We sell home goods online and want our own robot vacuum for people in small flats who won't pay for maps and apps. Think of a simple round one. You press one button, it wanders about, frees itself when it's blocked, and picks up dust, crumbs and hair from hard floors. It should also wipe up the fine film that suction leaves, with something washable. We plan 60,000 a year at a shop price of 89 euros, so it can't cost more than 28 euros at the factory gate.

It has to run under furniture, so 90 mm high at most, with a body no more than 340 mm in any direction and 1.6 kg. I want 70 minutes on a charge at an average draw of 11 W, at least 0.15 m/s, a cleaned strip at least 300 mm wide, 700 Pa of suction with the inlet sealed, and room for 0.4 l of dirt (call it 0.1 kg). It must not fall down stairs. It charges from the adapter we already stock: 5 V, 1 A, with a 5.5 × 2.1 mm plug.

Returns are what kill us. It may sit in a warehouse for 12 months and must still start when it's unpacked. It must survive an 80 cm drop in its carton. Customers must be able to change whatever wears or clogs without tools. The maker is a plastics moulder with a hand assembly line. Their biggest press is 350 tonnes, and the line has screwdrivers and small hand presses, but nobody who can shim or adjust anything.

**Design reasoning**

**1. Loads and energy**

At the mass limit with a full bin the robot weighs 1.7 kg, or 17 N. If the batteries lie forward, I estimate that about 60% rests on the driven wheels. That is 10 N, which also caps the pull at a tyre friction of 1. Energy is 11 W × 70 min = 12.8 Wh.

**2. One motor that both drives and escapes**

The usual layout has two driven wheels, each with its own motor and gearbox, plus bump sensing to tell it when to turn. At 28 euros I look for something with less in it. Two wheels on one axle sit in a turret that can swivel endlessly, and one vertical shaft drives the axle through bevel gears. While the robot is free, the tyres and a thrust washer hold the turret straight and the axle turns. When the body is blocked, the same torque swings the turret until the wheels find a way out. The motor stays on the frame, so no wire crosses the swivel. The price is random steering, which the brief accepts.

- **Ratio.** A worm with a 24-tooth wheel, a 15:36 spur pair and an 11:22 bevel pair give 24 × 36/15 × 2 = 115:1. The shaft turns at 1,150°/s and the axle at 96 rpm. On 33 mm wheels that is 0.166 m/s.
- **Winding.** A motor wound to give this speed at the battery's nominal 7.4 V would fall to about 0.13 m/s near the end of a charge, at 6 V. So I take a winding 30% faster, 16,250 rpm at 7.4 V: 0.13 × 1.3 = 0.169 m/s at 6 V, or 0.152 if the motor runs 10% slow. On a fuller charge the controller pulses it down to 0.166 m/s.
- **Current.** For the same torque this winding needs a limit of 1.4 × 1.3 = 1.82 A. With 1.1 A for the fan and 0.4 A for the brushes that would make 3.3 A, but the battery's plug carries only 3 A. So the controller holds the fan to 0.6 A while the drive takes over 1.4 A, which makes 2.8 A.
- **Torque.** The motor's 6.5 mN m limit × 57.6 × 0.35 efficiency gives 131 mN m at the shaft and at most 262 at the axle, or 16 N at the tyres. The wheels slip at 10 N first. I estimate that a swing needs 65 to 100 mN m; this must be tested.
- **Bearings.** The turret's neck runs in two 4 mm lands, 14.7 mm between their middles. A 10 N pull at the floor, 33.8 mm below the lower land's middle, puts 33 N on that land: 33/(9 × 4) = 0.9 MPa.

**3. A 300 mm strip without a roller**

A main roller would need another motor and collects hair. I use a 72 mm suction slot and two side brushes instead. Their centres are at x ±101 and they reach 65 mm, so they sweep 332 mm. Their circles end at x ±36, where the slot begins.

Each brush has its own small motor. If the drive motor turned them, they would reverse whenever it does. The worm and worm wheel are the same in all three gearboxes. Rated torque is 0.7 mN m × 57.6 × 0.35 = 14 mN m, or 0.2 N at the tips.

Two plain rollers carry the rear. A microfibre pad on hook-and-loop tape trails between them. Its free pile reaches 1 mm below the wheels, so the floor presses it.

**4. Fan, filter and bin within 90 mm**

The fan unit reaches z 49.6. The bin with its cover is 44.5 mm high, and the lid ends 4.7 mm above it. Stacked, that makes 99 mm, which is too high. So the fan's inlet stands up inside a hollow tower in the bin, and the filter plugs on top of the tower. The total is 80 mm.

- **Fan.** A 70 mm impeller at 12,500 rpm has a tip speed of 46 m/s. With a sealed pressure of about 0.4 × 1.2 × 46² it gives some 1,000 Pa.
- **Inlet.** I expect 3.8 l/s. The slot's lip is 5 mm above the floor and open over about 100 mm, which gives 7.6 m/s. A soft scraper shuts the rear; without it the same flow would enter at little over half that speed.
- **Filter.** 40 pleats × 2 sides × 9.4 × 18 mm = 135 cm².
- **Bin.** About 0.46 l is free beside the tower, chimney and filter. A silicone flap shuts the chimney when the bin is lifted out.

**5. Battery and shelf life**

One 1,800 mAh lithium cell would run 36 minutes. Two in series hold 2 × 3.7 × 1.8 = 13.3 Wh. They lie either side of the drive unit, each on a foam cushion under a screwed clamp, to keep a dropped carton from shaking them loose. The charger raises the adapter's 5 V to 8.4 V and balances the cells.

There is no main switch. The board draws under 40 µA at rest, so 12 months take 350 mAh. A 30% charge holds 540.

**6. Stairs in both directions**

A swivelling turret also drives the robot backward, so a third infrared drop sensor faces the floor at the rear. Each sensor lies 54 mm beyond the nearest wheels, which leaves 0.33 s at full speed if the robot meets the edge squarely. Backing at 45°, a roller crosses the edge (85 + 79 − 133)/√2 = 22 mm before the rear sensor. The worm resists being driven back once the motor stops.

**7. Wiring that is hard to get wrong**

Leads run from one board under the button to four motors, three sensors, the cells and the charging socket. Only leads with the same pin-out share a plug type: the two brushes, and the three sensors. Forks on the base guide the long leads to the fan and the rear sensor.

**8. Making**

- **Base and shell:** ABS, 2.8 mm walls, one cavity each. The base covers 707 cm²; at 0.4 t/cm² that takes 283 t, so two would not fit the press. Walls draw at 1°, ribs and bosses mostly at 0.6°. Side cores form the shell's grille and side openings.
- **Bin, rollers, wheels and brush hubs:** moulded PP.
- **Gears and gearboxes:** moulded acetal and nylon, chosen so that meshing plastic teeth are of unlike plastics. Gates on thrust faces lie in 0.6 mm notches.
- **Axle and drive shaft:** headed from stainless wire, with shoulders that set every gear and wheel without measuring.
- **Worms:** turned brass, pressed on flush with the motor shaft's end, so nobody adjusts them either.
- **Tyres and scraper:** moulded TPE.
- **Gaskets, felt rings, flap, cushions, panes and cloth:** die-cut flat.
- **Bought:** brushed motors, cells, screws, pins, bristle tufts, pleated media, connectors and socket.
- **Bought in finished, as the line can't weld, sew or solder:** the impeller with its shroud, the pad with its loop tape, the boards with all that sits on them, and the motors, sensors, cells and socket with their leads. The socket's nut comes threaded on its leads.

**9. Assembly and service**

1. Press the crown gear and wheels on the axle, the spur gear on the drive shaft and the worms on their motors.
2. Close the drive gearbox, turn it over, add washer and turret, press on the bevel pinion, lay in the axle and screw on the cap.
3. Build the brush gearboxes, fan unit and filter cartridge.
4. Fit rollers, scraper, sensors, inlet frame, cells and socket to the base, then the drive, brush and fan units.
5. Screw on the board and plug in the leads.
6. Fit band, button and bezel to the shell, and close it with five screws from below.
7. Add bin, lid, brushes and pad.

The user lifts the lid and bin, pulls off the filter, unclips the brushes and peels off the pad. A repairer removes five screws, then the board to reach the drive unit.

**10. Check against the brief**

- **28 euros:** not costed. The single drive motor, brushed motors, shared worm gearing and missing roller serve it.
- **90 mm high, 340 mm body:** met, 80 and 302 mm; the front band stands 2 mm proud.
- **1.6 kg:** met, 1.4 kg.
- **70 minutes at 11 W:** to be tested. 13.3/11 gives 73 minutes, which leaves little for ageing, so 2,200 mAh cells of the same size must go in: 16.3/11 gives 89 minutes.
- **0.15 m/s:** not shown yet. I calculate 0.166 m/s on a fuller charge and 0.13 × 1.3 = 0.169 at 6 V, near its end, but only 0.152 with a motor 10% slow. Speed and swing at 6 V are still to be measured.
- **300 mm strip:** met for the swept width, 332 mm; how well the brushes feed the slot is to be tested.
- **700 Pa:** to be tested; about 1,000 Pa expected.
- **0.4 l, 0.1 kg:** met for free room, about 0.46 l; suction with the dirt above the chimney and round the filter is to be tested.
- **Freeing itself, pick-up and wiping:** to be tested. If crumbs fall back in the duct, where the air rises at only 4 m/s, it must be narrower.
- **Stairs:** missing at the rear are two sensors, one behind each roller, in place of the single one. Then to be tested, above all when the front swings sideways toward an edge.
- **Stocked adapter:** to be checked with a stocked plug, whose grip must pass the shell's 11 mm hole.
- **12 months' storage:** to be tested; 190 mAh remain for the cells' own losses, but a usual 1% a month takes 216. At the same 30% charge the 2,200 mAh cells leave 310 against 264, which is still tight, so the board needs a storage mode that cuts its draw until the button is pressed.
- **Carton drop:** to be tested with the carton.
- **Service without tools:** met for brushes, filter, bin and pad; missed for the cells and tyres, which also wear, and for hair wound on the drive axle, as all need a screwdriver. Whether rollers and scraper pull out by hand is to be tested. The cells must become closed plug-in packs behind hand-latched hatches in the base, and the turret's cap needs a hand latch that withstands the bevel gears' thrust.
- **60,000 a year:** not shown; moulding and assembly hours are still to be worked out.
- **Press and line:** met. The press needs about 283 t, shoulders and stops replace adjustment, and parts that must be welded, sewn or soldered are bought in finished, at prices still to be found.

Weak spots that stay open: the air will not lift coarse grit. The brush hubs run 2.2 mm above the floor, so high sills are out. You have yet to say whether both will do. The bevel pinion thrusts on the turret, acetal on acetal, and depends on its grease; a nylon washer must part them. At the upper estimate of swing torque the drive has about 30% in hand.

The model that follows has neither the packs with their hatches nor the turret cap's latch yet. 1 and 2 hold up its release, as do the open changes and tests above, stairs first; 3 holds up the first order:

1. Find room for the packs and latches, and drop-test them.
2. Get samples of the drive motor with its faster winding; measure speed and swing at 6 V.
3. Get prices for the finished parts, and cost the robot against 28 euros.

design.py (build123d, millimetres) builds the pieces and their assembly, and ends with product, the parts list, where each made piece names the folder of its shop programs. Its other words: bodies: what moves as one, the first standing still; joins: how the copies of a body hold; joints: a tree, each at 0 in the pose drawn; after: joints that move first; holds_by: the pair that keeps a setting, or hand, or load; stops: copies that meet at the end of a range; couples: gears, screws, belts and cables; followers: pushed along until they touch; rolls: how it runs on the floor; cables: drawn only; order: each copy with the way it comes from, and how far; show: about six seconds of the product at work; comes_out: pulls right out; along: threaded on before the wire is fixed; limbs: a latch, tab or flap that bends as part of its piece; yearly: how many are made in a year; spec: the ratings, loads, sizes and flows of such a product; drives: what moves each axis; tools: tool points with their payload. Part 1 of 3:

FILE: design.py
"""Round bump-and-go robot vacuum, standing on its wheels. The front is -y. Housings keep their height over the floor."""
from math import acos, asin, atan, atan2, cos, degrees, hypot, pi, radians, sin, sqrt, tan

from build123d import *


# Mouldings
WALL = 2.8  # base and shell
THIN = 1.6  # inner mouldings
DRAFT = 1
FINE_DRAFT = 0.6  # ribs, bosses and bores
PLAY, CLOSE_PLAY = 0.25, 0.2  # on the diameter of a moulded bearing; the close one is for the turret
GRIP = 0.08  # a moulded bore is this much under its knurled shaft
GATE_SINK, GATE_NOTCH_W, GATE_NOTCH_L = 0.6, 2, 2.6  # a gate on a thrust face lies in a notch, so that its scar stays under the face

# Tapping screws: thread, head diameter, head height, pilot hole, clearance hole, boss
LARGE, LARGE_HEAD, LARGE_HIGH, LARGE_PILOT, LARGE_CLEAR, LARGE_BOSS = 2.9, 5.5, 2.4, 2.3, 3.2, 6
SMALL, SMALL_HEAD, SMALL_HIGH, SMALL_PILOT, SMALL_CLEAR, SMALL_BOSS = 2.2, 4.2, 1.8, 1.7, 2.5, 4.8
CASE_LENGTH, LARGE_LENGTH, SMALL_LENGTH, PILOT_DEPTH = 13, 9.5, 6.5, 8.6

# Body
RADIUS, HEIGHT = 150, 80
BELLY, SEAM = 10, 24  # underside of the base, and its joint with the shell
FLOOR = BELLY + WALL
BELLY_R, CHINE_Z, CHINE_ROUND = 138, 16.8, 6  # the base's bevelled edge
LIP, LIP_HIGH = 1.2, 2.5
SHOULDER_R, SHOULDER_Z, SHOULDER_ROUND = 149.2, 66, 11.5
CREASE_R, CREASE_Z = 143, 76
RIM_R, RIM_Z = 134, 77
DECK_R, DECK_Z, CROWN = 127, 73, 2.6
CASE_SCREW_R, CASE_SCREW_ANGLES = 137, (0, 96, -96, 148, -148)
COLUMN_D, COLUMN_BORE, COLUMN_TOP, COLUMN_SEAT = 9.6, 6, 61, 57.5
RIB, RIB_HIGH = 1.4, 4

# Suction slot
SLOT_Y, SLOT_L, SLOT_W, SLOT_END_W, SLOT_ROUND = 5, 72, 19, 11, 4.5
SLOT_LIP_Z, SLOT_DRAFT = 5, 3.6  # the lip clears a 10 mm step that the drive wheels have climbed
SCRAPER_Z, SCRAPER_TOP, SCRAPER_T, SCRAPER_GAP, SCRAPER_Y, SCRAPER_SQUEEZE = 0.3, 10.5, 1.5, 1, 8, 0.1
INLET_SCREWS = [(-30, 20), (0, 21.5), (30, 20)]

# Drop sensors: left, right and rear
RECESS_R, SENSOR_ANGLES = 133, (-37.5, 37.5, 180)
RECESS_L, RECESS_W, RECESS_ROUND, RECESS_DEPTH = 36, 19, 5, 3.5
WINDOW_L, WINDOW_W = 25.5, 9.5
CHAMBER_X, CHAMBER_L, CHAMBER_W = 6.1, 11, 7.3
PANE_Z, PANE_T, PANE_LEDGE = BELLY + RECESS_DEPTH + 1.1, 1, 0.6
INSERT_SCREW, INSERT_SEAT = 22, 22  # half the screws' spacing, and the height of their bosses
SENSOR_BOARD_L, SENSOR_BOARD_W, SENSOR_EYE, SENSOR_PAD_Y, SENSOR_PAD_PITCH = 52, 18, 3, 7, 3

# Idlers
IDLER_X, IDLER_Y, IDLER_D, IDLER_W, IDLER_CROWN = 85, 79, 24, 13, 0.9
POCKET_L, POCKET_W = 31, 15.6
IDLER_PIN_D, IDLER_PIN_L = 4, 26  # ISO 2338
IDLER_GATE_R = 3.1
SEAT_L, SEAT_W, SEAT_Z, SEAT_MOUTH, SEAT_THROAT, BEARING_X = 31, 10.5, 8.5, 6.4, 3.4, 9
# Two jaws hang beside each end of the pin, with a gap round them, and bend aside as it is pushed in
JAW_T, JAW_GAP, JAW_TIP, JAW_ROOT, JAW_TAPER = 1.1, 1, 9.5, 16, 3
SEAT_R, SEAT_END, SEAT_TOP = IDLER_PIN_D / 2 + 0.05, IDLER_PIN_L / 2 + 0.3, JAW_ROOT + THIN
THROAT_Z = IDLER_D / 2 - sqrt(SEAT_R ** 2 - (SEAT_THROAT / 2) ** 2) - 0.3

# Pad
PAD_Y, PAD_L, PAD_W, PAD_ROUND, PAD_HEM = 84, 116, 55, 4, 2.5
PILE, BACKING, TAPE = 4, 1.5, 0.75
PILE_SQUEEZE = 1  # the free pad reaches this far past the wheels, so the floor presses its loops with about 1 N
PLATFORM_L, PLATFORM_W, PLATFORM_Z = 110, 48, PILE - PILE_SQUEEZE + BACKING + 2 * TAPE
TAPE_L, TAPE_W, TAPE_PITCH = 100, 16, 26

# Turret
TURRET_Y, WELL_D, WELL_TOP = -51, 73, 37
WHEEL_D, WHEEL_W, TRACK = 33, 12, 41
AXLE_Z = WHEEL_D / 2
RIM_D, RIDGE, RIDGE_W, TREADS, TREAD_DEPTH, TREAD_W, TREAD_SWEEP = 28, 0.5, 3, 36, 0.7, 1, 1.6
TYRE_STRETCH = 0.3  # on the radius
TURRET_D, TURRET_W, BARREL_D, EAR_THICK, CAP_SCREW_Y = 39, 27, 21.8, 2, 14.5
BARREL_WALL, TURRET_TOP, CAP_PEGS = 1.3, 30.8, [(-7, -14), (7, 14)]
TURRET_ROOF = TURRET_TOP - EAR_THICK
# Axle and drive shaft: each gear and wheel is pressed on a knurl up to a shoulder
SHAFT_D, SHAFT_END_D, ROD_END = 4, 3, 0.3
AXLE_L, AXLE_FLOAT, COLLAR_D, COLLAR_L, CROWN_SEAT = 52, 0.2, 5.6, 1.6, 3.8
SHAFT_Z, SHAFT_TOP = 22.8, 60.5
# The neck runs in two greased lands at the ends of the drive case's sleeve
NECK_D, NECK_TIP_D, NECK_TOP, LAND, SLEEVE_D, SLEEVE_TOP = 9, 7.6, 50.2, 4, 10.6, 50.5
WASHER_D, WASHER_T = 15, 1  # under the robot's weight it drags with 10 N mm

# Gearing
MODULE, PRESSURE, THINNING = 0.5, 20, 0.06
CLOSER = 0.08  # spur centres are this much short, as the load parts the gears by their bearings' play
WHEEL_TEETH, PINION_TEETH, GEAR_TEETH = 24, 15, 36
WORM_WHEEL_W, PINION_W, GEAR_W, GEAR_ROOM, TOOTH_LEAD_IN = 3.5, 4.9, 3.6, 21, 0.4
GEAR_CENTRES = (PINION_TEETH + GEAR_TEETH) * MODULE / 2 - CLOSER
WORM_PITCH_D, WORM_L, WORM_THINNING, WORM_START = 5, 10, 0.06, -6
WORM_D, WORM_LEAD, WORM_DEPTH = WORM_PITCH_D + 2 * MODULE, pi * MODULE, 2.25 * MODULE
WORM_ROOT_W = WORM_LEAD / 2 - 2.5 * MODULE * tan(radians(PRESSURE)) + WORM_THINNING
WORM_Y = GEAR_CENTRES + (WHEEL_TEETH * MODULE + WORM_PITCH_D) / 2
BEVEL_MODULE, BEVEL_TEETH, CROWN_TEETH, BEVEL_SHIFT, BEVEL_FACE = 0.8, 11, 22, 0.25, 3.2
BEVEL_BACK, CROWN_BACK = (CROWN_TEETH + 2) * BEVEL_MODULE / 2, (BEVEL_TEETH + 3.3) * BEVEL_MODULE / 2  # from the cones' apex
PIN_D, PIN_L = 2, 16  # ISO 2338
MOTOR_FACE = -9  # from the worm wheel's axis
GEAR_RATIO, BEVEL_RATIO = WHEEL_TEETH * GEAR_TEETH / PINION_TEETH, CROWN_TEETH / BEVEL_TEETH
EFFICIENCY = 0.35  # worm and spur stage together, with PTFE grease on all teeth and bearings

# Can motors of the sizes 280, 130 and 520
MOTOR_SHAFT, KNURL = 2, 0.04  # the knurl adds to the shaft's diameter
WORM_SHAFT = WORM_START + WORM_L - MOTOR_FACE  # a flat ram presses each worm on until it stops on the shaft's end
DRIVE_MOTOR = dict(d=24.2, flats=18.3, body=30.8, cap=6, tabs=3.5, shaft=WORM_SHAFT, boss=8, boss_high=2, screws=())
BRUSH_MOTOR = dict(d=20.1, flats=15.1, body=25, cap=5, tabs=3, shaft=WORM_SHAFT, boss=6.1, boss_high=1.6, screws=())
FAN_MOTOR = dict(d=33, flats=33, body=22.5, cap=2, tabs=3.2, shaft=11, boss=8, boss_high=1.5, screws=(-8.5, 8.5))
TAB_SPREAD = 0.33  # a terminal's distance from the axis, in can diameters

# Drive gearbox, about the turret's axis
PLATE_T = 2
DRIVE_FLOOR = WELL_TOP + PLATE_T
DRIVE_SPLIT = DRIVE_FLOOR + DRIVE_MOTOR["flats"] / 2
DRIVE_MOUNTS = [(-43.5, -1), (43.5, -1), (-24, -37), (24, -37)]
DRIVE_COVER_SCREWS = [(15.5, -4), (12.8, 22), (-27, 3)]
DRIVE_GEAR_Z, DRIVE_HUB = DRIVE_SPLIT + WORM_WHEEL_W / 2 + 1, 5.8

# Side brushes
BRUSH_X, BRUSH_Y = 101, -45
DISH_D, DISH_DEPTH, CONE_D, CONE_Z, CONE_HOLE = 62, 2.5, 24, 9.5, 11
HUB_D, HUB_RING_D, HUB_RECESS_D, HUB_Z, HUB_BODY_Z, HUB_TOP = 23, 16, 12, 2.2, 4, 8.8
HUB_RIM_Z, HUB_NECK_D, HUB_NECK_TOP = 3, 9.6, 12
TUFTS, TUFT_D, TUFT_REACH, TUFT_W, NOZZLE_R, NOZZLE_W = 6, 3, 65, 12.5, 13, 5
# Free, a tuft points 15 degrees down and ends 9 mm past the wheels; the floor bends it up by that much
TUFT_ROOT_R, TUFT_Z, TUFT_DROOP, TUFT_HOLE, TUFT_SQUEEZE = 6.5, 6.7, 15, 6, 0.25
POST, POST_SLIT, POST_BARB, JOURNAL_D, STUB_D, STUB_GATE_R = 5, 2, 0.45, 8, 6, 2.35
BRUSH_TURN, BRUSH_FLOOR = -45, 18.6  # the gearbox's angle in the base, and its floor
BRUSH_SPLIT, BRUSH_GEAR_Z, BRUSH_PIN_Z = BRUSH_FLOOR + BRUSH_MOTOR["flats"] / 2, BRUSH_FLOOR + 1.3, BRUSH_FLOOR - 2.4
BRUSH_SCREWS, BRUSH_COVER_SCREWS = [(13, -9), (13, 22), (-26, 5.5)], [(-8, -13.2), (-20, 36.3)]
# A cup in the base holds the felt ring, and takes the gearbox's spigot, which squeezes the ring
FELT_D, FELT_BORE, FELT_T, FELT_Z, BRUSH_BEARING_Z, CUP_TOP = 14, 7.7, 3, 12.4, 15, 16.7

# Fan, about its axis
FAN_Y = 72
SCROLL_R, SCROLL_STEP, TONGUE_X, OUTLET_Y, SCROLL_TOP = 38, 2, 22, 46, 26.5
SCROLL_SCREWS, SCROLL_LUG_Z = [(-35, -34), (38, -34), (-26, 39.5), (52, 39.5)], 21.9
FAN_MOTOR_Z, MOTOR_SEAT = 35.5, 1.5
IMPELLER_D, IMPELLER_Z, IMPELLER_WALL, EYE_R, BELL_R = 70, 15.2, 1.2, 26.8, 19.9
BLADES, BLADE_T, BLADE_ROOT_R, BLADE_SWEEP, BLADE_TOP = 15, 1.1, 25, 20, 23
BELL_HUB_T, BELL_KNEE_T = 2.6, 1.8  # the bell's top thickens toward the hub, so that the impeller runs under its whirling speed
EYE_TOP, EYE_GAP, EYE_FLOAT = 29, 0.4, 0.6  # the shroud's neck runs in a groove of the cover, as a labyrinth
EYE_GROWTH = 0.3  # more room outside the nylon neck, which grows with damp and speed
GUARD_R, GUARD_Z, GUARD_SPOKES, GUARD_RING_R = 25.2, 48, 6, 16.5
SEAL_Z, GASKET_T, GASKET_W = SCROLL_TOP + THIN, 4, 4

# Bin
BIN_Y, BIN_W, BIN_L, BIN_ROUND = 50, 132, 120, 11
BIN_Z, BIN_TOP, BIN_WALL, BIN_PLAY = 30.8, 73.8, 1.6, 0.7
TUB_FRONT, TUB_REAR = BIN_Y - BIN_L / 2 + 1.8, BIN_Y + BIN_L / 2 - 0.5  # the cover overhangs the front stirrups
HANDLE_W, HANDLE_L, HANDLE_T = 26, 4, 2
POCKET_FLOOR = SEAL_Z + 0.5
# Two tongues in the pocket's wall snap over nibs of the bin, and hold it down with 14 N against the gaskets' 6 N; a lift of 5 N at one end frees it
CATCH_Z, CATCH_ROOT, CATCH_W, CATCH_SLOT, CATCH_BARB, CATCH_ANGLE, NIB, NIB_W = 40, 66, 14, 2.6, 1, 45, 0.9, 8
# The cover's three stirrups snap over ramped ledges of the bin, and 10 N under its tab opens it; the wrong way round, they stand on the rim and the handle
LATCH_X, LATCH_Z, LATCH_END, LATCH_W, LATCH_T, LATCH_GAP, LEDGE, LEDGE_W = 34, 63.3, 60.3, 16, 1.4, 0.4, 1.2, 6
TAB_ROOT_W, TAB_W, TAB_L = 43, 30, 14
SCOOP_D, SCOOP_Y, SCOOP_Z = 48, 1, 62
TAB_ROOM_W, TAB_ROOM_L, TAB_ROOM_Z = 28, 22, 59  # room for a finger under the tab
CHIMNEY_Y, CHIMNEY_L, CHIMNEY_W, CHIMNEY_TOP = 6.5, 62, 12, 50
FLAP_T, FLAP_PINS, FLAP_PIN_Y, FLAP_PIN_D, FLAP_HOLE = 0.8, (-22, 0, 22), 16.5, 3.1, 2.7
FLAP_ROOT_Y = CHIMNEY_Y + CHIMNEY_W / 2
TOWER_FOOT_R, TOWER_R, TOWER_TOP, TOWER_ROUND, OUTLET_R = 31, 27.6, 52.6, 1, 17

# Filter cartridge: 135 cm2 of upright pleats between a frame and a cap
PLEATS, PLEAT_INNER_R, PLEAT_OUTER_R, PLEAT_BEND, FILTER_T, FILTER_H = 40, 19, 26, 0.5, 0.5, 18  # the radii reach the folds' centres
FILTER_END, FILTER_RIM, FILTER_SKIRT, FILTER_GRIP = 1.2, 1.5, 4.5, 0.04
FILTER_R, FILTER_Z = PLEAT_OUTER_R + PLEAT_BEND + FILTER_T, TOWER_TOP + FILTER_END

# Lid and deck
LID_R, LID_T = 132.5, 2.2
PEG_X, PEG_Y, PEG_D, PEG_Z = 89, 68, 16, 64.5
PEG_PLAY, PEG_SLIT, PEG_BARB, PEG_BARB_W, PEG_RAMP, PEG_ROOT, SOCKET_Z = 0.2, 6.5, 0.55, 4.4, 30, 75.1, 67.4
VEE_Y, VEE_ROUND, VEE_ANGLE, VEE_DEPTH, GROOVE_W = -51, 24, 17.5, 0.8, 4.5
KEY_X, KEY_Y, KEY_L, KEY_W, KEY_Z = 47.5, -117, 7, 3, 71.5
FACET_Y, FACET_W, FACET_ROUND, FACET_Z = 68, 84, 12, 78.7
FINGER_W, FINGER_L, FINGER_LIFT = 26, 8, 1.3
NOTCH_Y, NOTCH_W, NOTCH_L, NOTCH_ROUND, NOTCH_Z, NOTCH_SLOPE = 124, 34, 30, 12, 71, 35

# Button
BUTTON_Y, BUTTON_CORNER_X, BUTTON_CORNER_Y, BUTTON_CORNER_R, BUTTON_TIP_Y, BUTTON_TIP_R = -80, 8, -10, 10, 17, 7
BEZEL_TOP, BEZEL_RIM = 79, 2.1
BEZEL_Z, BEZEL_WALL, BEZEL_LEDGE, STEM_D, BUTTON_STROKE = 72.4, 1.2, 77.4, 4, 0.25
BUTTON_FLOAT = 0.5  # the button rides on its switch, with this much room beyond each end of the stroke

# Exhaust grille: for each row from the middle outward, the ends of its inner, outer and blind slot
GRILLE_Z, GRILLE_PITCH, GRILLE_SLOT_H, GRILLE_SINK = 48, 5.3, 2.3, 0.5
GRILLE_ROWS = [((8, 24), (28, 41), (42, 48)), ((8, 21.5), (26, 36.5), (37.5, 44.5)), ((8, 19), (23.5, 33), (34, 41))]
GRILLE_W, GRILLE_EDGE_W, GRILLE_H, GRILLE_MIDDLE_W = 105, 83, 31, 6

# Front band
BAND_R, BAND_ANGLE, BAND_T = 152, 70, 2.2
BAND_Z, BAND_H = 46, 40
CLIP_XS, CLIP_ARM_L, CLIP_ARM_T, CLIP_ARM_H, CLIP_BARB = (35, 100), 10, 1.2, 5, 0.6

# Supply and boards
CELL_X, CELL_Y, CELL_Z, CELL_D, CELL_L = 57, -58, 24.1, 18.4, 68  # 18650 with its protection circuit
CLAMP_Y, CLAMP_SCREW_X, CLAMP_W, SADDLE_YS = -68, 13.5, 10, (-83, -36)
BEAD_W, BEAD_L, BEAD_T = 3.6, 8, 1.4
CUSHION_W, CUSHION_L, CUSHION_T, CELL_PLAY = 10, 24, 3, 0.7
BOARD_Y, BOARD_Z, BOARD_L, BOARD_W, BOARD_T = -90, 52, 92, 50, 1.6
BOARD_HOLES = [(x, y) for x in (-30, 30) for y in (-19.5, 19.5)]
SWITCH_W, SWITCH_BODY_H, SWITCH_H, SWITCH_KNOB = 6, 3.5, 5, 3.5
LAMP_Y = -88
WIRE, HEAVY_WIRE, FINE_WIRE = 1.3, 1.6, 0.9  # 24, 22 and 28 AWG
FAN_LEADS_X, SENSOR_LEADS_X = -47, 60
WIRE_GUIDES = [(FAN_LEADS_X, 5), (FAN_LEADS_X, 45), (SENSOR_LEADS_X, 45), (SENSOR_LEADS_X, 95)]
JACK_X, JACK_Z, JACK_THREAD, JACK_HOLE, BRACKET_T = 144.5, 34, 8, 11, 3  # takes a 5.5 x 2.1 plug
# JST XH and PH connectors; a header, its mouth and its keyway are longer than the row of pins by ends, mouth and key, and the row lies off its middle
XH = dict(name="XH", header="B{}B-XH-A", plug="XHP-{}", amps=3, pitch=2.5, row=0.525, ends=4.9, w=5.75, h=7, mouth=3.3, mouth_w=4.1, floor=2, key=1, top=9.8, way_grams=0.1)
PH = dict(name="PH", header="B{}B-PH-K", plug="PHR-{}", amps=2, pitch=2, row=0.55, ends=3.9, w=4.5, h=6, mouth=2.9, mouth_w=3.5, floor=1.2, key=-1, top=8, way_grams=0.06)
PLUG_GRIP = 0.04
CONNECTORS = {"Two-way": (XH, 2), "Three-way": (XH, 3), "Four-way": (XH, 4), "Seven-way": (XH, 7), "Small two-way": (PH, 2), "Small three-way": (PH, 3)}
# Headers: reference, connector, place on the board, angle. Only those with the same pin-out share a connector; charger and fan use the two outer ways
HEADERS = {"battery": ("BT1", "Seven-way", (0, -19.5), 180), "charger": ("J2", "Small three-way", (40, -3), 90),
           "drive": ("J3", "Two-way", (-40, 9), 90), "fan": ("J4", "Four-way", (-40, -3), 90),
           "left brush": ("J5", "Small two-way", (-40, -15), 270), "right brush": ("J6", "Small two-way", (40, 9), 90),
           "left sensor": ("J7", "Three-way", (-17, -19.5), 0), "right sensor": ("J8", "Three-way", (17, -19.5), 0), "rear sensor": ("J9", "Three-way", (40, -15), 90)}

# Places
CASE_SCREWS = [Rot(0, 0, a) * Pos(0, -CASE_SCREW_R) for a in CASE_SCREW_ANGLES]
SENSORS = [Rot(0, 0, a) * Pos(0, -RECESS_R) for a in SENSOR_ANGLES]
BRUSHES = [Pos(s * BRUSH_X, BRUSH_Y) for s in (-1, 1)]
BRUSH_BOXES = [place * Rot(0, 0, BRUSH_TURN) for place in BRUSHES]
IDLERS = [Pos(s * IDLER_X, IDLER_Y) for s in (-1, 1)]
PEGS = [(s * PEG_X, t * PEG_Y) for s in (-1, 1) for t in (-1, 1)]
LATCHES = [*[Pos(s * LATCH_X, TUB_FRONT) * Rot(0, 0, 180) for s in (-1, 1)], Pos(0, TUB_REAR)]
TURRET, FAN, BUTTON, BOARD = Pos(0, TURRET_Y), Pos(0, FAN_Y), Pos(0, BUTTON_Y), Pos(0, BOARD_Y)
CUT = Mode.SUBTRACT


# Outlines and features that many pieces share

def lean(height, draft=DRAFT):
    """How far a drafted face leans over a height."""
    return abs(height) * tan(radians(draft))


def oblong(length, width, corner=0, at=(0, 0)):
    with BuildSketch() as outline:
        with Locations(at):
            RectangleRounded(length, width, corner) if corner else Rectangle(length, width)
    return outline.sketch


def polygon(*corners):
    with BuildSketch() as outline:
        Polygon(*corners, align=None)
    face = outline.sketch.face()
    return face if face.normal_at().Z > 0 else -face


def ear(at, toward, width, reach):
    """A round-ended lug that runs from a screw toward its housing."""
    way = (Vector(toward) - Vector(at)).normalized()
    with BuildSketch() as outline:
        SlotCenterPoint(Vector(at) + way * reach / 2, at, width)
    return outline.sketch


def drafted(outline, height, draft):
    """An outline extruded up or down from z = 0, with its sides drafted."""
    body = extrude(outline, height, dir=(0, 0, 1), mode=Mode.PRIVATE)
    if not draft:
        return body
    sides = body.faces().filter_by(lambda face: abs(face.normal_at().Z) < 0.5)
    return body.solid().draft(sides, Plane.XY if height > 0 else -Plane.XY, draft)


def prism(outline, root, tip, draft=DRAFT, mode=Mode.ADD):
    """An outline extruded from the height root to the height tip; it narrows by the draft on the way."""
    add(Pos(0, 0, root) * drafted(outline, tip - root, draft), mode=mode)


def boss(d, root, tip, draft=FINE_DRAFT, mode=Mode.ADD):
    """A round boss or hole, d across at its tip, and wider at its root by the draft."""
    turned((0, root), (d / 2 + lean(tip - root, draft), root), (d / 2, tip), (0, tip), mode=mode)


def hole(d, mouth, end, lead_in=0.0):
    """A plain hole, with a lead-in at its mouth."""
    step = lead_in if end > mouth else -lead_in
    turned((0, mouth), (d / 2 + lead_in, mouth), *([(d / 2, mouth + step)] if lead_in else []), (d / 2, end), (0, end), mode=CUT)


def screw_boss(d, pilot, root, tip, depth=PILOT_DEPTH):
    """An upright boss, cored for a tapping screw from its tip."""
    boss(d, root, tip)
    pilot_hole(pilot, tip, tip - depth)


def pilot_hole(d, mouth, end):
    """A drafted hole with a lead-in, d across where the screw's thread bites."""
    step, r = (0.3 if end > mouth else -0.3), d / 2 + lean(d, FINE_DRAFT)
    turned((0, mouth), (r + 0.3, mouth), (r, mouth + step), (r - lean(end - mouth, FINE_DRAFT), end), (0, end), mode=CUT)


def gate_notch(radius, face):
    """A notch across the upper end of a hub, whose floor takes the mould's gate."""
    prism(oblong(GATE_NOTCH_L, GATE_NOTCH_W, 0, (radius, 0)), face, face - GATE_SINK, DRAFT, CUT)


def turned(*corners, rounds=(), mode=Mode.ADD):
    """A profile of (radius, height) corners revolved about z; rounds: (corner, radius) pairs."""
    with BuildSketch(Plane.XZ) as profile:
        Polygon(*corners, align=None)
        for corner, radius in rounds:
            fillet(profile.vertices().sort_by_distance(corner)[0], radius)
    add(revolve(profile.sketch, mode=Mode.PRIVATE), mode=mode)


def dome(radius, edge, crown, rim, mode=Mode.ADD):
    """A shallow dome that rises by crown over the height edge, revolved with the corners that close it."""
    with BuildSketch(Plane.XZ) as profile:
        with BuildLine():
            TangentArc((0, edge + crown), (radius, edge), tangent=(1, 0))
            Polyline((radius, edge), *rim, (0, edge + crown))
        make_face()
    add(revolve(profile.sketch, mode=Mode.PRIVATE), mode=mode)


def spoked_openings(inner, outer, count, spoke, bottom, top):
    """Cuts a ring of openings that leaves spokes between them."""
    with BuildSketch() as openings:
        Circle(outer)
        Circle(inner, mode=CUT)
        with PolarLocations(outer / 2, count):
            Rectangle(outer + 1, spoke, mode=CUT)
    prism(openings.sketch, bottom, top, 0, CUT)


def slot_outline(grow=0.0):
    """The suction slot: two long arcs and rounded ends."""
    x, middle, end = SLOT_L / 2 + grow, SLOT_W / 2 + grow, SLOT_END_W / 2 + grow
    with BuildSketch(Plane.XY.shift_origin((0, SLOT_Y))) as outline:
        with BuildLine():
            for s in (-1, 1):
                ThreePointArc((s * x, s * end), (0, s * middle), (-s * x, s * end))
                Line((s * x, -end), (s * x, end))
        make_face()
        fillet(outline.vertices(), SLOT_ROUND + grow)
    return outline.sketch


def button_outline(grow=0.0):
    """The button's rounded triangle."""
    corner, tip = BUTTON_CORNER_R + grow, BUTTON_TIP_R + grow
    left, right, rear = Vector(-BUTTON_CORNER_X, BUTTON_CORNER_Y), Vector(BUTTON_CORNER_X, BUTTON_CORNER_Y), Vector(0, BUTTON_TIP_Y)
    angle = atan2((rear - right).Y, (rear - right).X) - acos((corner - tip) / (rear - right).length)
    out_right, out_left, ahead = Vector(cos(angle), sin(angle)), Vector(-cos(angle), sin(angle)), Vector(0, -corner)
    with BuildSketch() as outline:
        with BuildLine():
            Line(left + ahead, right + ahead)
            ThreePointArc(right + ahead, right + Vector(corner, 0), right + out_right * corner)
            Line(right + out_right * corner, rear + out_right * tip)
            ThreePointArc(rear + out_right * tip, rear + Vector(0, tip), rear + out_left * tip)
            Line(rear + out_left * tip, left + out_left * corner)
            ThreePointArc(left + out_left * corner, left - Vector(corner, 0), left + ahead)
        make_face()
    return outline.sketch


def vee_outline(grow=0.0):
    """The round-ended V that frames the button, open to the front."""
    r, a = VEE_ROUND + grow, radians(VEE_ANGLE)
    x, y = r * cos(a), VEE_Y + r * sin(a)
    far = x + (y + RADIUS) * tan(a)
    with BuildSketch() as outline:
        with BuildLine():
            ThreePointArc((x, y), (0, VEE_Y + r), (-x, y))
            Polyline((-x, y), (-far, -RADIUS), (far, -RADIUS), (x, y))
        make_face()
    return outline.sketch


def bin_outline(grow=0.0):
    return oblong(BIN_W + 2 * grow, BIN_L + 2 * grow, BIN_ROUND + grow, (0, BIN_Y))


def tub_outline(grow=0.0):
    """The bin's rim, under its cover."""
    return oblong(BIN_W - 1 + 2 * grow, TUB_REAR - TUB_FRONT + 2 * grow, BIN_ROUND - 0.5 + grow, (0, (TUB_FRONT + TUB_REAR) / 2))


def scraper_outline(shrink=0.0):
    """A band along the rear of the suction slot."""
    with BuildSketch() as outline:
        add(slot_outline(SCRAPER_GAP + SCRAPER_T - shrink))
        add(slot_outline(SCRAPER_GAP + shrink), mode=CUT)
        add(oblong(2 * SLOT_L, SLOT_W, 0, (0, SCRAPER_Y + shrink + SLOT_W / 2)), mode=Mode.INTERSECT)
    return outline.sketch


def along_y(sketch, start, end, draft=0):
    """A sketch in x and z, extruded along y."""
    return Pos(0, start, 0) * Rot(90, 0, 0) * drafted(sketch, start - end, draft)


def along_x(sketch, start, end):
    """A sketch in y and z, extruded along x."""
    return Plane.YZ.offset(min(start, end)) * extrude(sketch, abs(end - start), mode=Mode.PRIVATE)


def disc(d, at=(0, 0)):
    with BuildSketch() as outline:
        with Locations(at):
            Circle(d / 2)
    return outline.sketch


# Base

def dish_air():
    """The room under a brush dish: a shallow ring, from which the cone comes down."""
    r, top = DISH_D / 2, BELLY + DISH_DEPTH
    with BuildPart() as air:
        turned((CONE_D / 2, 0), (r + 1, 0), (r + 1, BELLY - 1), (r - DISH_DEPTH, top), (r - 2 * DISH_DEPTH, top), (CONE_D / 2, CONE_Z),
               rounds=[((r - DISH_DEPTH, top), 3)])
        hole_d = CONE_HOLE / 2
        turned((0, 0), (CONE_D / 2, 0), (CONE_D / 2, CONE_Z), (hole_d, CONE_Z), (hole_d, FELT_Z), (0, FELT_Z))
    return air.part


def idler_pocket(grow):
    """The domed pocket of an idler, grown by its wall."""
    r, z, half = POCKET_L / 2 + grow, IDLER_D / 2, POCKET_W / 2 + grow + 1
    with BuildPart() as pocket:
        with BuildSketch(Plane.XY.offset(z)):
            with BuildLine():
                ThreePointArc((-half, r - 2.2), (0, r), (half, r - 2.2))
                Polyline((half, r - 2.2), (half, 0), (-half, 0), (-half, r - 2.2))
            make_face()
        revolve(axis=Axis((0, 0, z), (1, 0, 0)), revolution_arc=180)
        extrude(pocket.faces().sort_by(Axis.Z)[0], z - (BELLY + 0.5 if grow else SEAT_Z))
        prism(oblong(POCKET_W + 2 * grow, 3 * r), SEAT_Z, z + r + 1, DRAFT, Mode.INTERSECT)
    return pocket.part


def jaw_wedge(s, bottom, half):
    """The room, tapered along the pin, that the jaws at one of its ends and the window over them take."""
    x, top = s * (BEARING_X + SEAT_END) / 2, SEAT_TOP + 1
    side = lambda z: (SEAT_END - BEARING_X) / 2 - JAW_GAP + (z - JAW_ROOT) * tan(radians(JAW_TAPER))
    return along_y(polygon((x - side(bottom), bottom), (x + side(bottom), bottom), (x + side(top), top), (x - side(top), top)), -half, half)


def idler_seat_air():
    """The slot that an idler's pin snaps into: a roof next to the roller, and jaws at the ends whose nibs are open above for the mould."""
    z, r, end, top = IDLER_D / 2, SEAT_R, SEAT_END, SEAT_TOP + 1
    back = r + 0.05 + JAW_T
    mouth = [(-SEAT_MOUTH / 2, SEAT_Z), (SEAT_MOUTH / 2, SEAT_Z)]
    with BuildPart() as air:
        add(along_x(disc(2 * r, (0, z)), -end, end))
        add(along_x(polygon(*mouth, (SEAT_THROAT / 2, THROAT_Z), (SEAT_THROAT / 2, z), (-SEAT_THROAT / 2, z), (-SEAT_THROAT / 2, THROAT_Z)), -end, end))
        add(along_x(polygon(*mouth, (r, THROAT_Z), (r, z), (-r, z), (-r, THROAT_Z)), -BEARING_X, BEARING_X))
        for s in (-1, 1):
            wedge, tip = jaw_wedge(s, JAW_TIP, SEAT_W), back - lean(JAW_ROOT - JAW_TIP, FINE_DRAFT)
            with BuildPart():
                prism(oblong(end - BEARING_X, 2 * (back + JAW_GAP), 0, (s * (BEARING_X + end) / 2, 0)), JAW_ROOT, SEAT_Z, -FINE_DRAFT)
                add(along_x(polygon((-tip, JAW_TIP), (tip, JAW_TIP), (back, JAW_ROOT), (-back, JAW_ROOT)), -end, end) & wedge, mode=CUT)
            add(along_x(polygon((-r, z), (r, z), (r + 0.1, top), (-r - 0.1, top)), -end, end) & wedge)
    return air.part


def make_base():
    inner, well, dish = RADIUS - WALL, WELL_D / 2, DISH_D / 2
    root, step = BELLY + 1, RADIUS - LIP - 0.3
    with BuildPart() as base:
        # Tray with its bevelled edge and locating lip
        turned((0, BELLY), (BELLY_R, BELLY), (RADIUS - 0.15, CHINE_Z), (RADIUS, SEAM - 0.4), (RADIUS - 0.4, SEAM), (step, SEAM),
               (step - 0.1, SEAM + LIP_HIGH), (inner + 0.1, SEAM + LIP_HIGH), (inner - 0.1, CHINE_Z + 1.6), (BELLY_R - 0.6, FLOOR), (0, FLOOR),
               rounds=[((RADIUS, CHINE_Z), CHINE_ROUND), ((inner, CHINE_Z + 1.6), CHINE_ROUND - WALL)])
        # Brush dishes
        with Locations(*BRUSHES):
            hole(2 * (dish - 2 * DISH_DEPTH), BELLY, FLOOR)
            turned((0, CONE_Z), (dish + 1, CONE_Z), (dish + 1, FLOOR), (dish - 1.5, FLOOR + DISH_DEPTH), (dish - 5.5, FLOOR + DISH_DEPTH),
                   (CONE_D / 2 - 1, CONE_Z + 2), (0, CONE_Z + 2))
            boss(FELT_D + 3.2, CONE_Z + 1, CUP_TOP)
            pilot_hole(FELT_D - 0.1, CUP_TOP, FELT_Z)
        # Platform for the pad
        prism(oblong(PLATFORM_L + 4, PLATFORM_W + 4, 5, (0, PAD_Y)), BELLY, PLATFORM_Z, degrees(atan(2 / (BELLY - PLATFORM_Z))))
        prism(oblong(PLATFORM_L, PLATFORM_W, 4, (0, PAD_Y)), FLOOR, PLATFORM_Z + WALL, 25, CUT)
        # Stiffening ribs
        for s in (-1, 1):
            for length, width, x, y in ((RIB, 124, 66, 54), (68, RIB, 100, 38), (RIB, 23, 14, -127.5)):
                prism(oblong(length, width, 0, (s * x, y)), root + 0.5, FLOOR + RIB_HIGH, FINE_DRAFT)
        with Locations(*[(x + s * 2.6, y) for s in (-1, 1) for x, y in WIRE_GUIDES]):
            prism(oblong(1.8, 4, 0.6), root + 0.5, FLOOR + 6, FINE_DRAFT)  # forks that guide the leads
        # Turret well, with bosses for the drive unit
        with Locations(TURRET):
            boss(WELL_D + 3.5, root, WELL_TOP, DRAFT)
            for mount in DRIVE_MOUNTS:
                prism(ear(mount, (0, 0), RIB + 0.4, 7), root, WELL_TOP - 1, FINE_DRAFT)
            with Locations(*DRIVE_MOUNTS):
                screw_boss(LARGE_BOSS, LARGE_PILOT, root, WELL_TOP, 2 * PILOT_DEPTH)
            turned((0, BELLY - 1), (well + 2, BELLY - 1), (well + 2, BELLY), (well, BELLY), (well - lean(WELL_TOP - BELLY), WELL_TOP), (0, WELL_TOP),
                   rounds=[((well, BELLY), 1.2)], mode=CUT)
        # Suction slot: lip below, grooved at the rear for the scraper, and duct above
        prism(slot_outline(3.5), BELLY, SLOT_LIP_Z, 25)
        prism(slot_outline(SCRAPER_GAP + SCRAPER_T + 1.3) & oblong(2 * SLOT_L, SLOT_W, 0, (0, SCRAPER_Y - 1.5 + SLOT_W / 2)), BELLY, SLOT_LIP_Z, 3)
        prism(scraper_outline(SCRAPER_SQUEEZE), SLOT_LIP_Z, SCRAPER_TOP, FINE_DRAFT, CUT)
        prism(slot_outline(1.7), root, SCROLL_TOP, SLOT_DRAFT)
        with Locations(*INLET_SCREWS):
            screw_boss(SMALL_BOSS, SMALL_PILOT, root, SCROLL_TOP, 12)
        prism(slot_outline(), SLOT_LIP_Z, SCROLL_TOP, SLOT_DRAFT, CUT)
        # Sensor recesses
        with Locations(*SENSORS):
            prism(oblong(RECESS_L + 3, RECESS_W + 1, RECESS_ROUND + 1, (0, 1)), FLOOR, FLOOR + RECESS_DEPTH - 0.5, 35)
            with Locations((-INSERT_SCREW, 0), (INSERT_SCREW, 0)):
                screw_boss(SMALL_BOSS, SMALL_PILOT, root, INSERT_SEAT)
            prism(oblong(RECESS_L, RECESS_W, RECESS_ROUND), BELLY, BELLY + RECESS_DEPTH, 45, CUT)
            prism(oblong(WINDOW_L, WINDOW_W, 0.8), BELLY, FLOOR + RECESS_DEPTH, 0, CUT)
        # Idler pockets and pin seats
        with Locations(*IDLERS):
            add(idler_pocket(2))
            prism(oblong(SEAT_L, SEAT_W, 1), BELLY, SEAT_Z, 5)
            prism(oblong(SEAT_L, SEAT_W + 0.5, 1), root, SEAT_TOP, DRAFT)
            add(idler_pocket(0), mode=CUT)
            add(idler_seat_air(), mode=CUT)
        # Cell saddles, end stops and clamp bosses
        with Locations((-CELL_X, 0), (CELL_X, 0)):
            for y in SADDLE_YS:
                prism(oblong(CELL_D + 2, RIB + 0.4, 0, (0, y)), root, CELL_Z - 4, FINE_DRAFT)
            add(along_y(disc(CELL_D + CELL_PLAY, (0, CELL_Z)), CELL_Y - CELL_L / 2, CELL_Y + CELL_L / 2), mode=CUT)
            for s in (-1, 1):
                prism(oblong(10, RIB + 0.2, 0, (0, CELL_Y + s * (CELL_L / 2 + CELL_PLAY + RIB / 2))), root, CELL_Z - 5, FINE_DRAFT)
            with Locations((-CLAMP_SCREW_X, CLAMP_Y), (CLAMP_SCREW_X, CLAMP_Y)):
                screw_boss(SMALL_BOSS, SMALL_PILOT, root, CELL_Z)
        # Bosses for the brush gearboxes and the fan
        with Locations(*[box * Pos(*at) for box in BRUSH_BOXES for at in BRUSH_SCREWS]):
            screw_boss(LARGE_BOSS, LARGE_PILOT, CONE_Z + 1.5, BRUSH_SPLIT - THIN)
        with Locations(*[FAN * Pos(*at) for at in SCROLL_SCREWS]):
            screw_boss(LARGE_BOSS, LARGE_PILOT, root, SCROLL_LUG_Z)
        with Locations(*BRUSHES):
            add(dish_air(), mode=CUT)
        # Ribbed bracket for the charging socket
        prism(oblong(BRACKET_T + lean(JACK_Z - CHINE_Z, 2 * FINE_DRAFT), 17, 0, (JACK_X - BRACKET_T / 2, 0)), CHINE_Z - 2, JACK_Z + 7, FINE_DRAFT)
        prism(oblong(12, RIB + 0.4, 0, (JACK_X - BRACKET_T - 5, 0)), FLOOR - 0.1, JACK_Z - 9.5, FINE_DRAFT)
        add(along_x(disc(JACK_THREAD + 0.2, (0, JACK_Z)), JACK_X - BRACKET_T - 2, JACK_X + 1), mode=CUT)
        prism(oblong(BRACKET_T + 3, JACK_THREAD + 0.2 + 2 * lean(8), 0, (JACK_X - BRACKET_T / 2, 0)), JACK_Z + 8, JACK_Z, DRAFT, CUT)
        # Columns for the case screws
        with Locations(*CASE_SCREWS):
            boss(COLUMN_D, FLOOR, COLUMN_TOP)
            add(along_x(polygon((4, root), (12, root), (4, COLUMN_TOP - 20)), -RIB / 2, RIB / 2) & gusset_draft(root))
            boss(COLUMN_BORE, BELLY - 1, COLUMN_SEAT, mode=CUT)
            hole(LARGE_CLEAR, COLUMN_SEAT, COLUMN_TOP)
            hole(LARGE_BOSS + 0.3, COLUMN_TOP, COLUMN_TOP - 1, 0.3)
    return base.part


def make_scraper():
    """A soft blade that shuts the gap behind the slot, so that the air comes in fast over the floor ahead."""
    with BuildPart() as scraper:
        prism(scraper_outline(), SLOT_LIP_Z, SCRAPER_TOP, FINE_DRAFT)
        prism(scraper_outline(), SLOT_LIP_Z, SCRAPER_Z, 5)
    return scraper.part


def gusset_draft(root):
    """The wedge that gives a column's gusset its draft."""
    return along_y(polygon((-RIB / 2, root), (RIB / 2, root), (RIB / 2 - lean(30, FINE_DRAFT), root + 30), (lean(30, FINE_DRAFT) - RIB / 2, root + 30)), 0, 15)


# Shell, band, lid and button

def shell_form(inset):
    """The shell's outer form, or with inset the room inside it."""
    side, bottom = RADIUS - inset, SEAM - 1 if inset else SEAM
    foot = [(side, SEAM), (side, bottom)] if inset else [(side, SEAM + 0.4), (side - 0.4, SEAM)]
    shoulder, crease = (SHOULDER_R - inset, SHOULDER_Z), (CREASE_R - inset * 0.55, CREASE_Z - inset * 0.95)
    deck = (DECK_R + inset * 0.25, DECK_Z - inset)
    with BuildPart() as form:
        with BuildSketch(Plane.XZ):
            with BuildLine():
                TangentArc((0, DECK_Z + CROWN - inset), deck, tangent=(1, 0))
                Polyline(deck, (RIM_R + inset * 0.2, RIM_Z - inset), crease)
                RadiusArc(crease, shoulder, SHOULDER_ROUND - inset)
                Polyline(shoulder, *foot, (0, bottom), (0, DECK_Z + CROWN - inset))
            make_face()
        revolve()
    return form.part


def grille_slots():
    """The twenty exhaust slots, as outlines in x and z."""
    with BuildSketch() as slots:
        for row in range(-2, 3):
            for start, end in GRILLE_ROWS[abs(row)][:2]:
                with Locations(*[(s * (start + end) / 2, GRILLE_Z + row * GRILLE_PITCH) for s in (-1, 1)]):
                    SlotOverall(end - start, GRILLE_SLOT_H)
    return slots.sketch


def clip_root(x):
    """Where a clip of the band leaves its inner face."""
    return -sqrt((BAND_R - BAND_T) ** 2 - x ** 2)


def clip_windows():
    """The windows that the band's clips pass."""
    return [along_y(oblong(CLIP_ARM_T + CLIP_BARB + 1, CLIP_ARM_H + 1, 0, (s * (x - CLIP_BARB / 2 - 0.2), BAND_Z)), clip_root(x) - 4, clip_root(x) + CLIP_ARM_L + 1, FINE_DRAFT)
            for x in CLIP_XS for s in (-1, 1)]


def catch_profile():
    """Where the bin's side and the pocket's wall lie at the catch, and the height of the catch's sloping face over x."""
    side, wall = BIN_W / 2 - 0.5 - lean(BIN_TOP - CATCH_Z), BIN_W / 2 + BIN_PLAY - lean(RIM_Z - CATCH_Z)
    return side, wall, lambda x: CATCH_Z + (side + NIB - x) * tan(radians(CATCH_ANGLE))


def catch_window(s, top):
    """The window under a catch, and the two slots that free its tongue."""
    x = s * (catch_profile()[1] - CATCH_BARB + 2.7)
    with BuildPart() as window:
        prism(oblong(6, CATCH_W + 2 * CATCH_SLOT, 0, (x, BIN_Y)), POCKET_FLOOR, top, FINE_DRAFT)
        for t in (-1, 1):
            prism(oblong(6, CATCH_SLOT, 0, (x, BIN_Y + t * (CATCH_W + CATCH_SLOT) / 2)), POCKET_FLOOR, CATCH_ROOT, FINE_DRAFT)
    return window.part

def make_shell():
    top, rear = HEIGHT, BIN_Y + BIN_L / 2
    _, wall, slope = catch_profile()
    foot, tip = slope(wall) + 0.05, slope(wall - CATCH_BARB) + 0.05
    with BuildPart() as shell:
        add(shell_form(0))
        # The room inside, less all that hangs from the deck
        with BuildPart(mode=CUT):
            add(shell_form(WALL))
            prism(bin_outline(BIN_PLAY + 2.2), RIM_Z, POCKET_FLOOR, DRAFT, CUT)
            prism(disc(SCOOP_D + 4.4, (0, SCOOP_Y)), RIM_Z, SCOOP_Z - 2.2, 3, CUT)
            prism(oblong(TAB_ROOM_W + 4.4, 2 * TAB_ROOM_L + 4.4, 10.2, (0, rear)), RIM_Z, TAB_ROOM_Z - 2.2, DRAFT, CUT)
            prism(oblong(NOTCH_W + 6, NOTCH_L + 6, NOTCH_ROUND + 3, (0, NOTCH_Y)), RIM_Z, NOTCH_Z - 2.2, NOTCH_SLOPE, CUT)
            with Locations(*PEGS):
                boss(PEG_D + 3.6, top, SOCKET_Z, mode=CUT)
            with Locations(*CASE_SCREWS):
                boss(LARGE_BOSS, top, COLUMN_TOP - 1, mode=CUT)
            with Locations(BUTTON):
                prism(button_outline(2.5), RIM_Z, BEZEL_Z - 2.2, 5, CUT)
                boss(STEM_D + 3.2, top, BEZEL_Z - 6, mode=CUT)
            for s in (-1, 1):
                for x in CLIP_XS:
                    end, rise = clip_root(x) + CLIP_ARM_L, lean(RIM_Z - BAND_Z, FINE_DRAFT)
                    prism(oblong(RIB + 2 * rise, 20, 0, (s * (x + (CLIP_ARM_T + RIB) / 2 + 0.1), end + rise - 10)), RIM_Z, BAND_Z - 6, FINE_DRAFT, CUT)
        turned((0, SEAM), (RADIUS - LIP, SEAM), (RADIUS - LIP - 0.05, SEAM + LIP_HIGH + 0.3), (0, SEAM + LIP_HIGH + 0.3), mode=CUT)
        with Locations(*CASE_SCREWS):
            pilot_hole(LARGE_PILOT, COLUMN_TOP - 1, DECK_Z + 1)
        # Sunken V round the button
        with BuildPart(mode=CUT):
            dome(DECK_R - 0.5, DECK_Z - VEE_DEPTH, CROWN, [(DECK_R - 0.5 + 1, top), (0, top)])
            prism(vee_outline(4), RIM_Z, BEZEL_Z - 1, 55, Mode.INTERSECT)
        with Locations(BUTTON):
            prism(button_outline(0.15), top, BEZEL_Z, FINE_DRAFT, CUT)
            hole(STEM_D + 0.4, BEZEL_Z, BEZEL_Z - 6, 0.4)
        with Locations((0, LAMP_Y)):
            hole(4, BEZEL_Z, BEZEL_Z - 3)
        # Bin pocket, its finger scoop and its two air openings
        prism(bin_outline(BIN_PLAY), RIM_Z, BIN_Z, DRAFT, CUT)
        prism(disc(SCOOP_D, (0, SCOOP_Y)), RIM_Z, SCOOP_Z, 3, CUT)
        prism(disc(2 * (TOWER_FOOT_R + GASKET_W + 1), (0, FAN_Y)), BIN_Z, POCKET_FLOOR, 0, CUT)
        prism(oblong(SLOT_L + 8, 33.5, 6, (0, SLOT_Y + 3.75)), BIN_Z, POCKET_FLOOR, 0, CUT)
        # The bin's catches, and the room under its cover's tab
        for s in (-1, 1):
            add(catch_window(s, foot), mode=CUT)
            barb = [(wall + 0.5, foot), (wall, foot), (wall - CATCH_BARB, tip), (wall - CATCH_BARB, tip + 0.4), (wall + 0.5, tip + 4.5)]
            add(along_y(polygon(*[(s * x, z) for x, z in barb]), BIN_Y - CATCH_W / 2 + 0.5, BIN_Y + CATCH_W / 2 - 0.5))
        prism(oblong(TAB_ROOM_W, 2 * TAB_ROOM_L, 8, (0, rear)), RIM_Z, TAB_ROOM_Z, DRAFT, CUT)
        # Open-ended sockets and key slots for the lid, and the notch that lets a fingertip under its lip
        with Locations(*PEGS):
            boss(PEG_D, top, SOCKET_Z, mode=CUT)
        for s in (-1, 1):
            prism(oblong(KEY_L + 0.6, KEY_W + 0.6, 1, (s * KEY_X, KEY_Y)), RIM_Z, DECK_Z - 3, 0, CUT)
        prism(oblong(NOTCH_W, NOTCH_L, NOTCH_ROUND, (0, NOTCH_Y)), RIM_Z + 0.2, NOTCH_Z, NOTCH_SLOPE, CUT)
        # Exhaust grille in its sunken panel
        with BuildSketch() as panel:
            with Locations((0, GRILLE_Z)):
                Polygon(*[(s * w / 2, s * z) for s in (-1, 1) for w, z in ((GRILLE_EDGE_W, -GRILLE_H / 2), (GRILLE_W, 0), (GRILLE_EDGE_W, GRILLE_H / 2))], align=None)
            fillet(panel.vertices(), 3)
        with BuildSketch() as blind:
            for row in range(-2, 3):
                start, end = GRILLE_ROWS[abs(row)][2]
                with Locations((0, GRILLE_Z + row * GRILLE_PITCH)):
                    SlotOverall(GRILLE_MIDDLE_W, GRILLE_SLOT_H)
                    with Locations(*[(s * (start + end) / 2, 0) for s in (-1, 1)]):
                        SlotOverall(end - start, GRILLE_SLOT_H)
        for outline, sink in ((panel.sketch, GRILLE_SINK), (blind.sketch, 2 * GRILLE_SINK)):
            with BuildPart(mode=CUT):
                add(along_y(outline, DECK_R, RADIUS + 1))
                turned((0, SEAM), (RADIUS - sink, SEAM), (SHOULDER_R - sink, SHOULDER_Z), (0, SHOULDER_Z), mode=CUT)
        add(along_y(grille_slots(), RIM_R, RADIUS + 1), mode=CUT)
        # Windows for the band's clips, and the hole for the charger's plug
        add(clip_windows(), mode=CUT)
        add(along_x(disc(JACK_HOLE, (0, JACK_Z)), JACK_X, RADIUS + 1), mode=CUT)
    return shell.part


def make_band():
    inner, half = BAND_R - BAND_T, BAND_H / 2
    slope = lean(half, FINE_DRAFT)
    with BuildPart() as band:
        with BuildSketch(Plane.XZ.rotated((0, 0, -90 - BAND_ANGLE))) as profile:
            Polygon((inner + slope, BAND_Z - half), (BAND_R - slope, BAND_Z - half), (BAND_R, BAND_Z), (BAND_R - slope, BAND_Z + half),
                    (inner + slope, BAND_Z + half), (inner, BAND_Z), align=None)
            fillet([v for v in profile.vertices() if v.X > BAND_R - 1 and abs(v.Y - BAND_Z) > 1], 1)
        revolve(revolution_arc=2 * BAND_ANGLE)
        # Its ends are square to the front
        prism(oblong(3 * RADIUS, RADIUS, 0, (0, RADIUS / 2 - inner * cos(radians(BAND_ANGLE)) - 1)), BAND_Z, HEIGHT, -FINE_DRAFT, CUT)
        prism(oblong(3 * RADIUS, RADIUS, 0, (0, RADIUS / 2 - inner * cos(radians(BAND_ANGLE)) - 1)), BAND_Z, 0, -FINE_DRAFT, CUT)
        # Clips
        for s in (-1, 1):
            for x in CLIP_XS:
                y, t = clip_root(x), CLIP_ARM_T / 2
                catch = y + CLIP_ARM_L + 0.1
                arm = [(x - t, y - 1.2), (x + t, y - 1.2), (x + t, catch), (x + t + CLIP_BARB, catch), (x + t + CLIP_BARB, catch + 0.5), (x + 0.2, catch + 2.5), (x - t, catch + 2.5)]
                prism(polygon(*[(s * u, v) for u, v in arm]), BAND_Z - CLIP_ARM_H / 2, BAND_Z + CLIP_ARM_H / 2, 0)
    return band.part


def lid_peg():
    """Four prongs, of which the one at +x has a barb that catches under its socket; 10 N under the lid's lip cams the barbs out."""
    r, rise = PEG_D / 2 - PEG_PLAY, lean(HEIGHT - PEG_Z, FINE_DRAFT)
    ramp = tan(radians(PEG_RAMP))
    crest = SOCKET_Z - 0.1 - (PEG_BARB - PEG_PLAY) / ramp
    with BuildPart() as peg:
        turned((r - 1, PEG_Z), (r - 0.3, PEG_Z), (r, PEG_Z + 0.8), (r + rise, HEIGHT), (r - 1 - 2 * rise, HEIGHT))
        with PolarLocations(0, 2, 45, 180):
            prism(oblong(2 * PEG_D, PEG_SLIT), PEG_Z, HEIGHT, FINE_DRAFT, CUT)
        with BuildPart():
            turned((r - 0.5, PEG_Z), (r - 0.3, PEG_Z), (r + PEG_BARB, crest - 0.3), (r + PEG_BARB, crest), (r - 0.5, crest + (PEG_BARB + 0.5) / ramp))
            prism(oblong(PEG_D, PEG_BARB_W, 0, (PEG_D / 2 + r - 0.8, 0)), PEG_Z, HEIGHT, 0, Mode.INTERSECT)
    return peg.part


def make_lid():
    edge = HEIGHT - CROWN
    seat = DECK_Z + (RIM_Z - DECK_Z) * (LID_R - DECK_R) / (RIM_R - DECK_R)
    bevel = (RIM_R - DECK_R) / (RIM_Z - DECK_Z) * (seat - edge + LID_T)
    with BuildPart() as lid:
        dome(LID_R, edge, CROWN, [(LID_R, seat), (LID_R - bevel, edge - LID_T), (LID_R - bevel, PEG_Z), (0, PEG_Z)])
        # The room under it, less the split pegs and the two keys
        with BuildPart(mode=CUT):
            dome(LID_R - bevel, edge - LID_T, CROWN, [(LID_R, edge - LID_T), (LID_R, PEG_Z), (0, PEG_Z)])
            with BuildPart(mode=CUT):
                with Locations(*[Pos(x, y) * Rot(0, 0, 0 if x > 0 else 180) for x, y in PEGS]):
                    add(lid_peg())
                    # A level runner to the rim, under which the barb's side core draws out
                    prism(oblong(LID_R - PEG_X, PEG_BARB_W + 0.6, 0, ((LID_R - PEG_X + PEG_D) / 2 - 1, 0)), edge - LID_T, HEIGHT, 0)
                for s in (-1, 1):
                    prism(oblong(KEY_L, KEY_W, 1, (s * KEY_X, KEY_Y)), HEIGHT, KEY_Z)
        # Groove round the button, and the button's opening
        with BuildPart(mode=CUT):
            dome(LID_R + 1, edge - VEE_DEPTH, CROWN, [(LID_R + 1, HEIGHT + 1), (0, HEIGHT + 1)])
            with BuildPart(mode=Mode.INTERSECT):
                prism(vee_outline(GROOVE_W / 2 + 1.5), HEIGHT + 1, DECK_Z + 2, 30)
                prism(vee_outline(0.5 - GROOVE_W / 2 + 1), DECK_Z + 2, HEIGHT + 1, 30, CUT)
        with Locations(BUTTON):
            prism(button_outline(0.6), DECK_Z, HEIGHT, 0, CUT)
        # Flat facet
        prism(oblong(FACET_W, 40, FACET_ROUND, (0, FACET_Y + 20)), HEIGHT, FACET_Z, 10, CUT)
        # Lifted finger lip, and the arrow that points away from it
        with BuildPart():
            prism(oblong(FINGER_W + 6, 2 * FINGER_L + 6, 6, (0, LID_R)), edge - 0.8, edge + FINGER_LIFT - 0.3, 62)
            prism(disc(2 * LID_R), DECK_Z, HEIGHT, 0, Mode.INTERSECT)
        prism(oblong(FINGER_W + 4, 2 * FINGER_L + 3, 6, (0, LID_R)), edge - LID_T - 0.2, edge - 0.3, 62, CUT)
        prism(polygon((-2.2, LID_R - 10.5), (2.2, LID_R - 10.5), (0, LID_R - 14)), HEIGHT, edge + 0.1, 0, CUT)
    return lid.part


def make_bezel():
    with BuildPart() as bezel:
        prism(button_outline(), BEZEL_Z, BEZEL_TOP, FINE_DRAFT)
        fillet(bezel.edges().group_by(Axis.Z)[-1], 1)
        prism(button_outline(-BEZEL_WALL), BEZEL_Z, BEZEL_LEDGE, FINE_DRAFT, CUT)
        prism(button_outline(-BEZEL_RIM), BEZEL_LEDGE, BEZEL_TOP, 0, CUT)
    return bezel.part


def make_button():
    skirt, shoulder, top = BEZEL_Z + BUTTON_STROKE + BUTTON_FLOAT, BEZEL_LEDGE - BUTTON_FLOAT, BEZEL_TOP - 0.2
    roof = shoulder - 0.2
    with BuildPart() as button:
        prism(button_outline(-BEZEL_WALL - 0.3), skirt, shoulder, FINE_DRAFT)
        prism(button_outline(-BEZEL_RIM - 0.25), shoulder, top, 0)
        fillet(button.edges().group_by(Axis.Z)[-1], 0.4)
        prism(button_outline(-BEZEL_WALL - 1.9), skirt, roof, DRAFT, CUT)
        # Cross-shaped stem down to the switch
        for length, width in ((STEM_D, RIB + 0.1), (RIB + 0.1, STEM_D)):
            prism(oblong(length, width), roof, BOARD_Z + BOARD_T + SWITCH_H, FINE_DRAFT)
    return button.part


# Bin, filter and seals

def make_bin():
    floor, slope, pin, tower = BIN_Z + BIN_WALL, lean(CHIMNEY_TOP - BIN_Z), FLAP_PIN_D / 2, TOWER_R + BIN_WALL
    side, _, ramp = catch_profile()
    nib = [(side - 0.5, CATCH_Z - 4.5), (side + NIB, CATCH_Z - 0.4), (side + NIB, CATCH_Z), (side - 0.5, ramp(side - 0.5))]
    crest = LATCH_Z + LEDGE - LATCH_GAP
    ledge = [(-0.5, crest - LEDGE - 0.5), (LEDGE, crest), (LEDGE, crest + 0.4), (-0.5, crest + 5)]
    with BuildPart() as tub:
        prism(tub_outline(), BIN_TOP, BIN_Z)
        fillet(tub.edges().group_by(Axis.Z)[0], 1.2)
        # Handle, under which a finger hooks from the scoop
        prism(oblong(HANDLE_W, 2 * HANDLE_L, 3, (0, TUB_FRONT)), BIN_TOP, BIN_TOP - HANDLE_T)
        with BuildPart(mode=CUT) as room:
            prism(tub_outline(-BIN_WALL), BIN_TOP, floor)
            fillet(room.edges().group_by(Axis.Z)[0], 0.6)
        prism(tub_outline(0.4 - BIN_WALL), BIN_TOP, BIN_TOP - 1, 30, CUT)
        # Nibs for the pocket's catches, and ledges for the cover's stirrups, ramped both ways
        for s in (-1, 1):
            add(along_y(polygon(*[(s * x, z) for x, z in nib]), BIN_Y - NIB_W / 2, BIN_Y + NIB_W / 2))
        with Locations(*LATCHES):
            add(along_x(polygon(*ledge), -LEDGE_W / 2, LEDGE_W / 2))
        # Inlet chimney, with the beaded pins for its flap
        prism(oblong(CHIMNEY_L + 2 * (THIN + slope), CHIMNEY_W + 2 * (THIN + slope), 6, (0, CHIMNEY_Y)), BIN_Z, CHIMNEY_TOP)
        with Locations(*[(x, FLAP_PIN_Y) for x in FLAP_PINS]):
            prism(oblong(4, 6, 1.5, (0, -1)), BIN_Z, CHIMNEY_TOP, FINE_DRAFT)
            turned(*[(r, CHIMNEY_TOP + z) for r, z in ((0, 0), (pin, 0), (pin, FLAP_T + 0.2), (pin + 0.15, FLAP_T + 0.5), (pin + 0.15, FLAP_T + 0.8), (pin - 0.6, 3), (0, 3))])
        prism(oblong(CHIMNEY_L + 2 * slope, CHIMNEY_W + 2 * slope, 6 - THIN, (0, CHIMNEY_Y)), BIN_Z, CHIMNEY_TOP, DRAFT, CUT)
        # Outlet tower, on which the filter is plugged
        with Locations(FAN):
            turned((0, BIN_Z), (TOWER_FOOT_R + BIN_WALL, BIN_Z), (tower + lean(FILTER_SKIRT + 0.5), TOWER_TOP - FILTER_SKIRT - 0.5), (tower, TOWER_TOP), (0, TOWER_TOP),
                   rounds=[((tower, TOWER_TOP), TOWER_ROUND)])
            turned((0, BIN_Z), (TOWER_FOOT_R, BIN_Z), (TOWER_R - 0.2, TOWER_TOP - THIN), (0, TOWER_TOP - THIN), mode=CUT)
            hole(2 * OUTLET_R, TOWER_TOP, TOWER_TOP - THIN)
    return tub.part
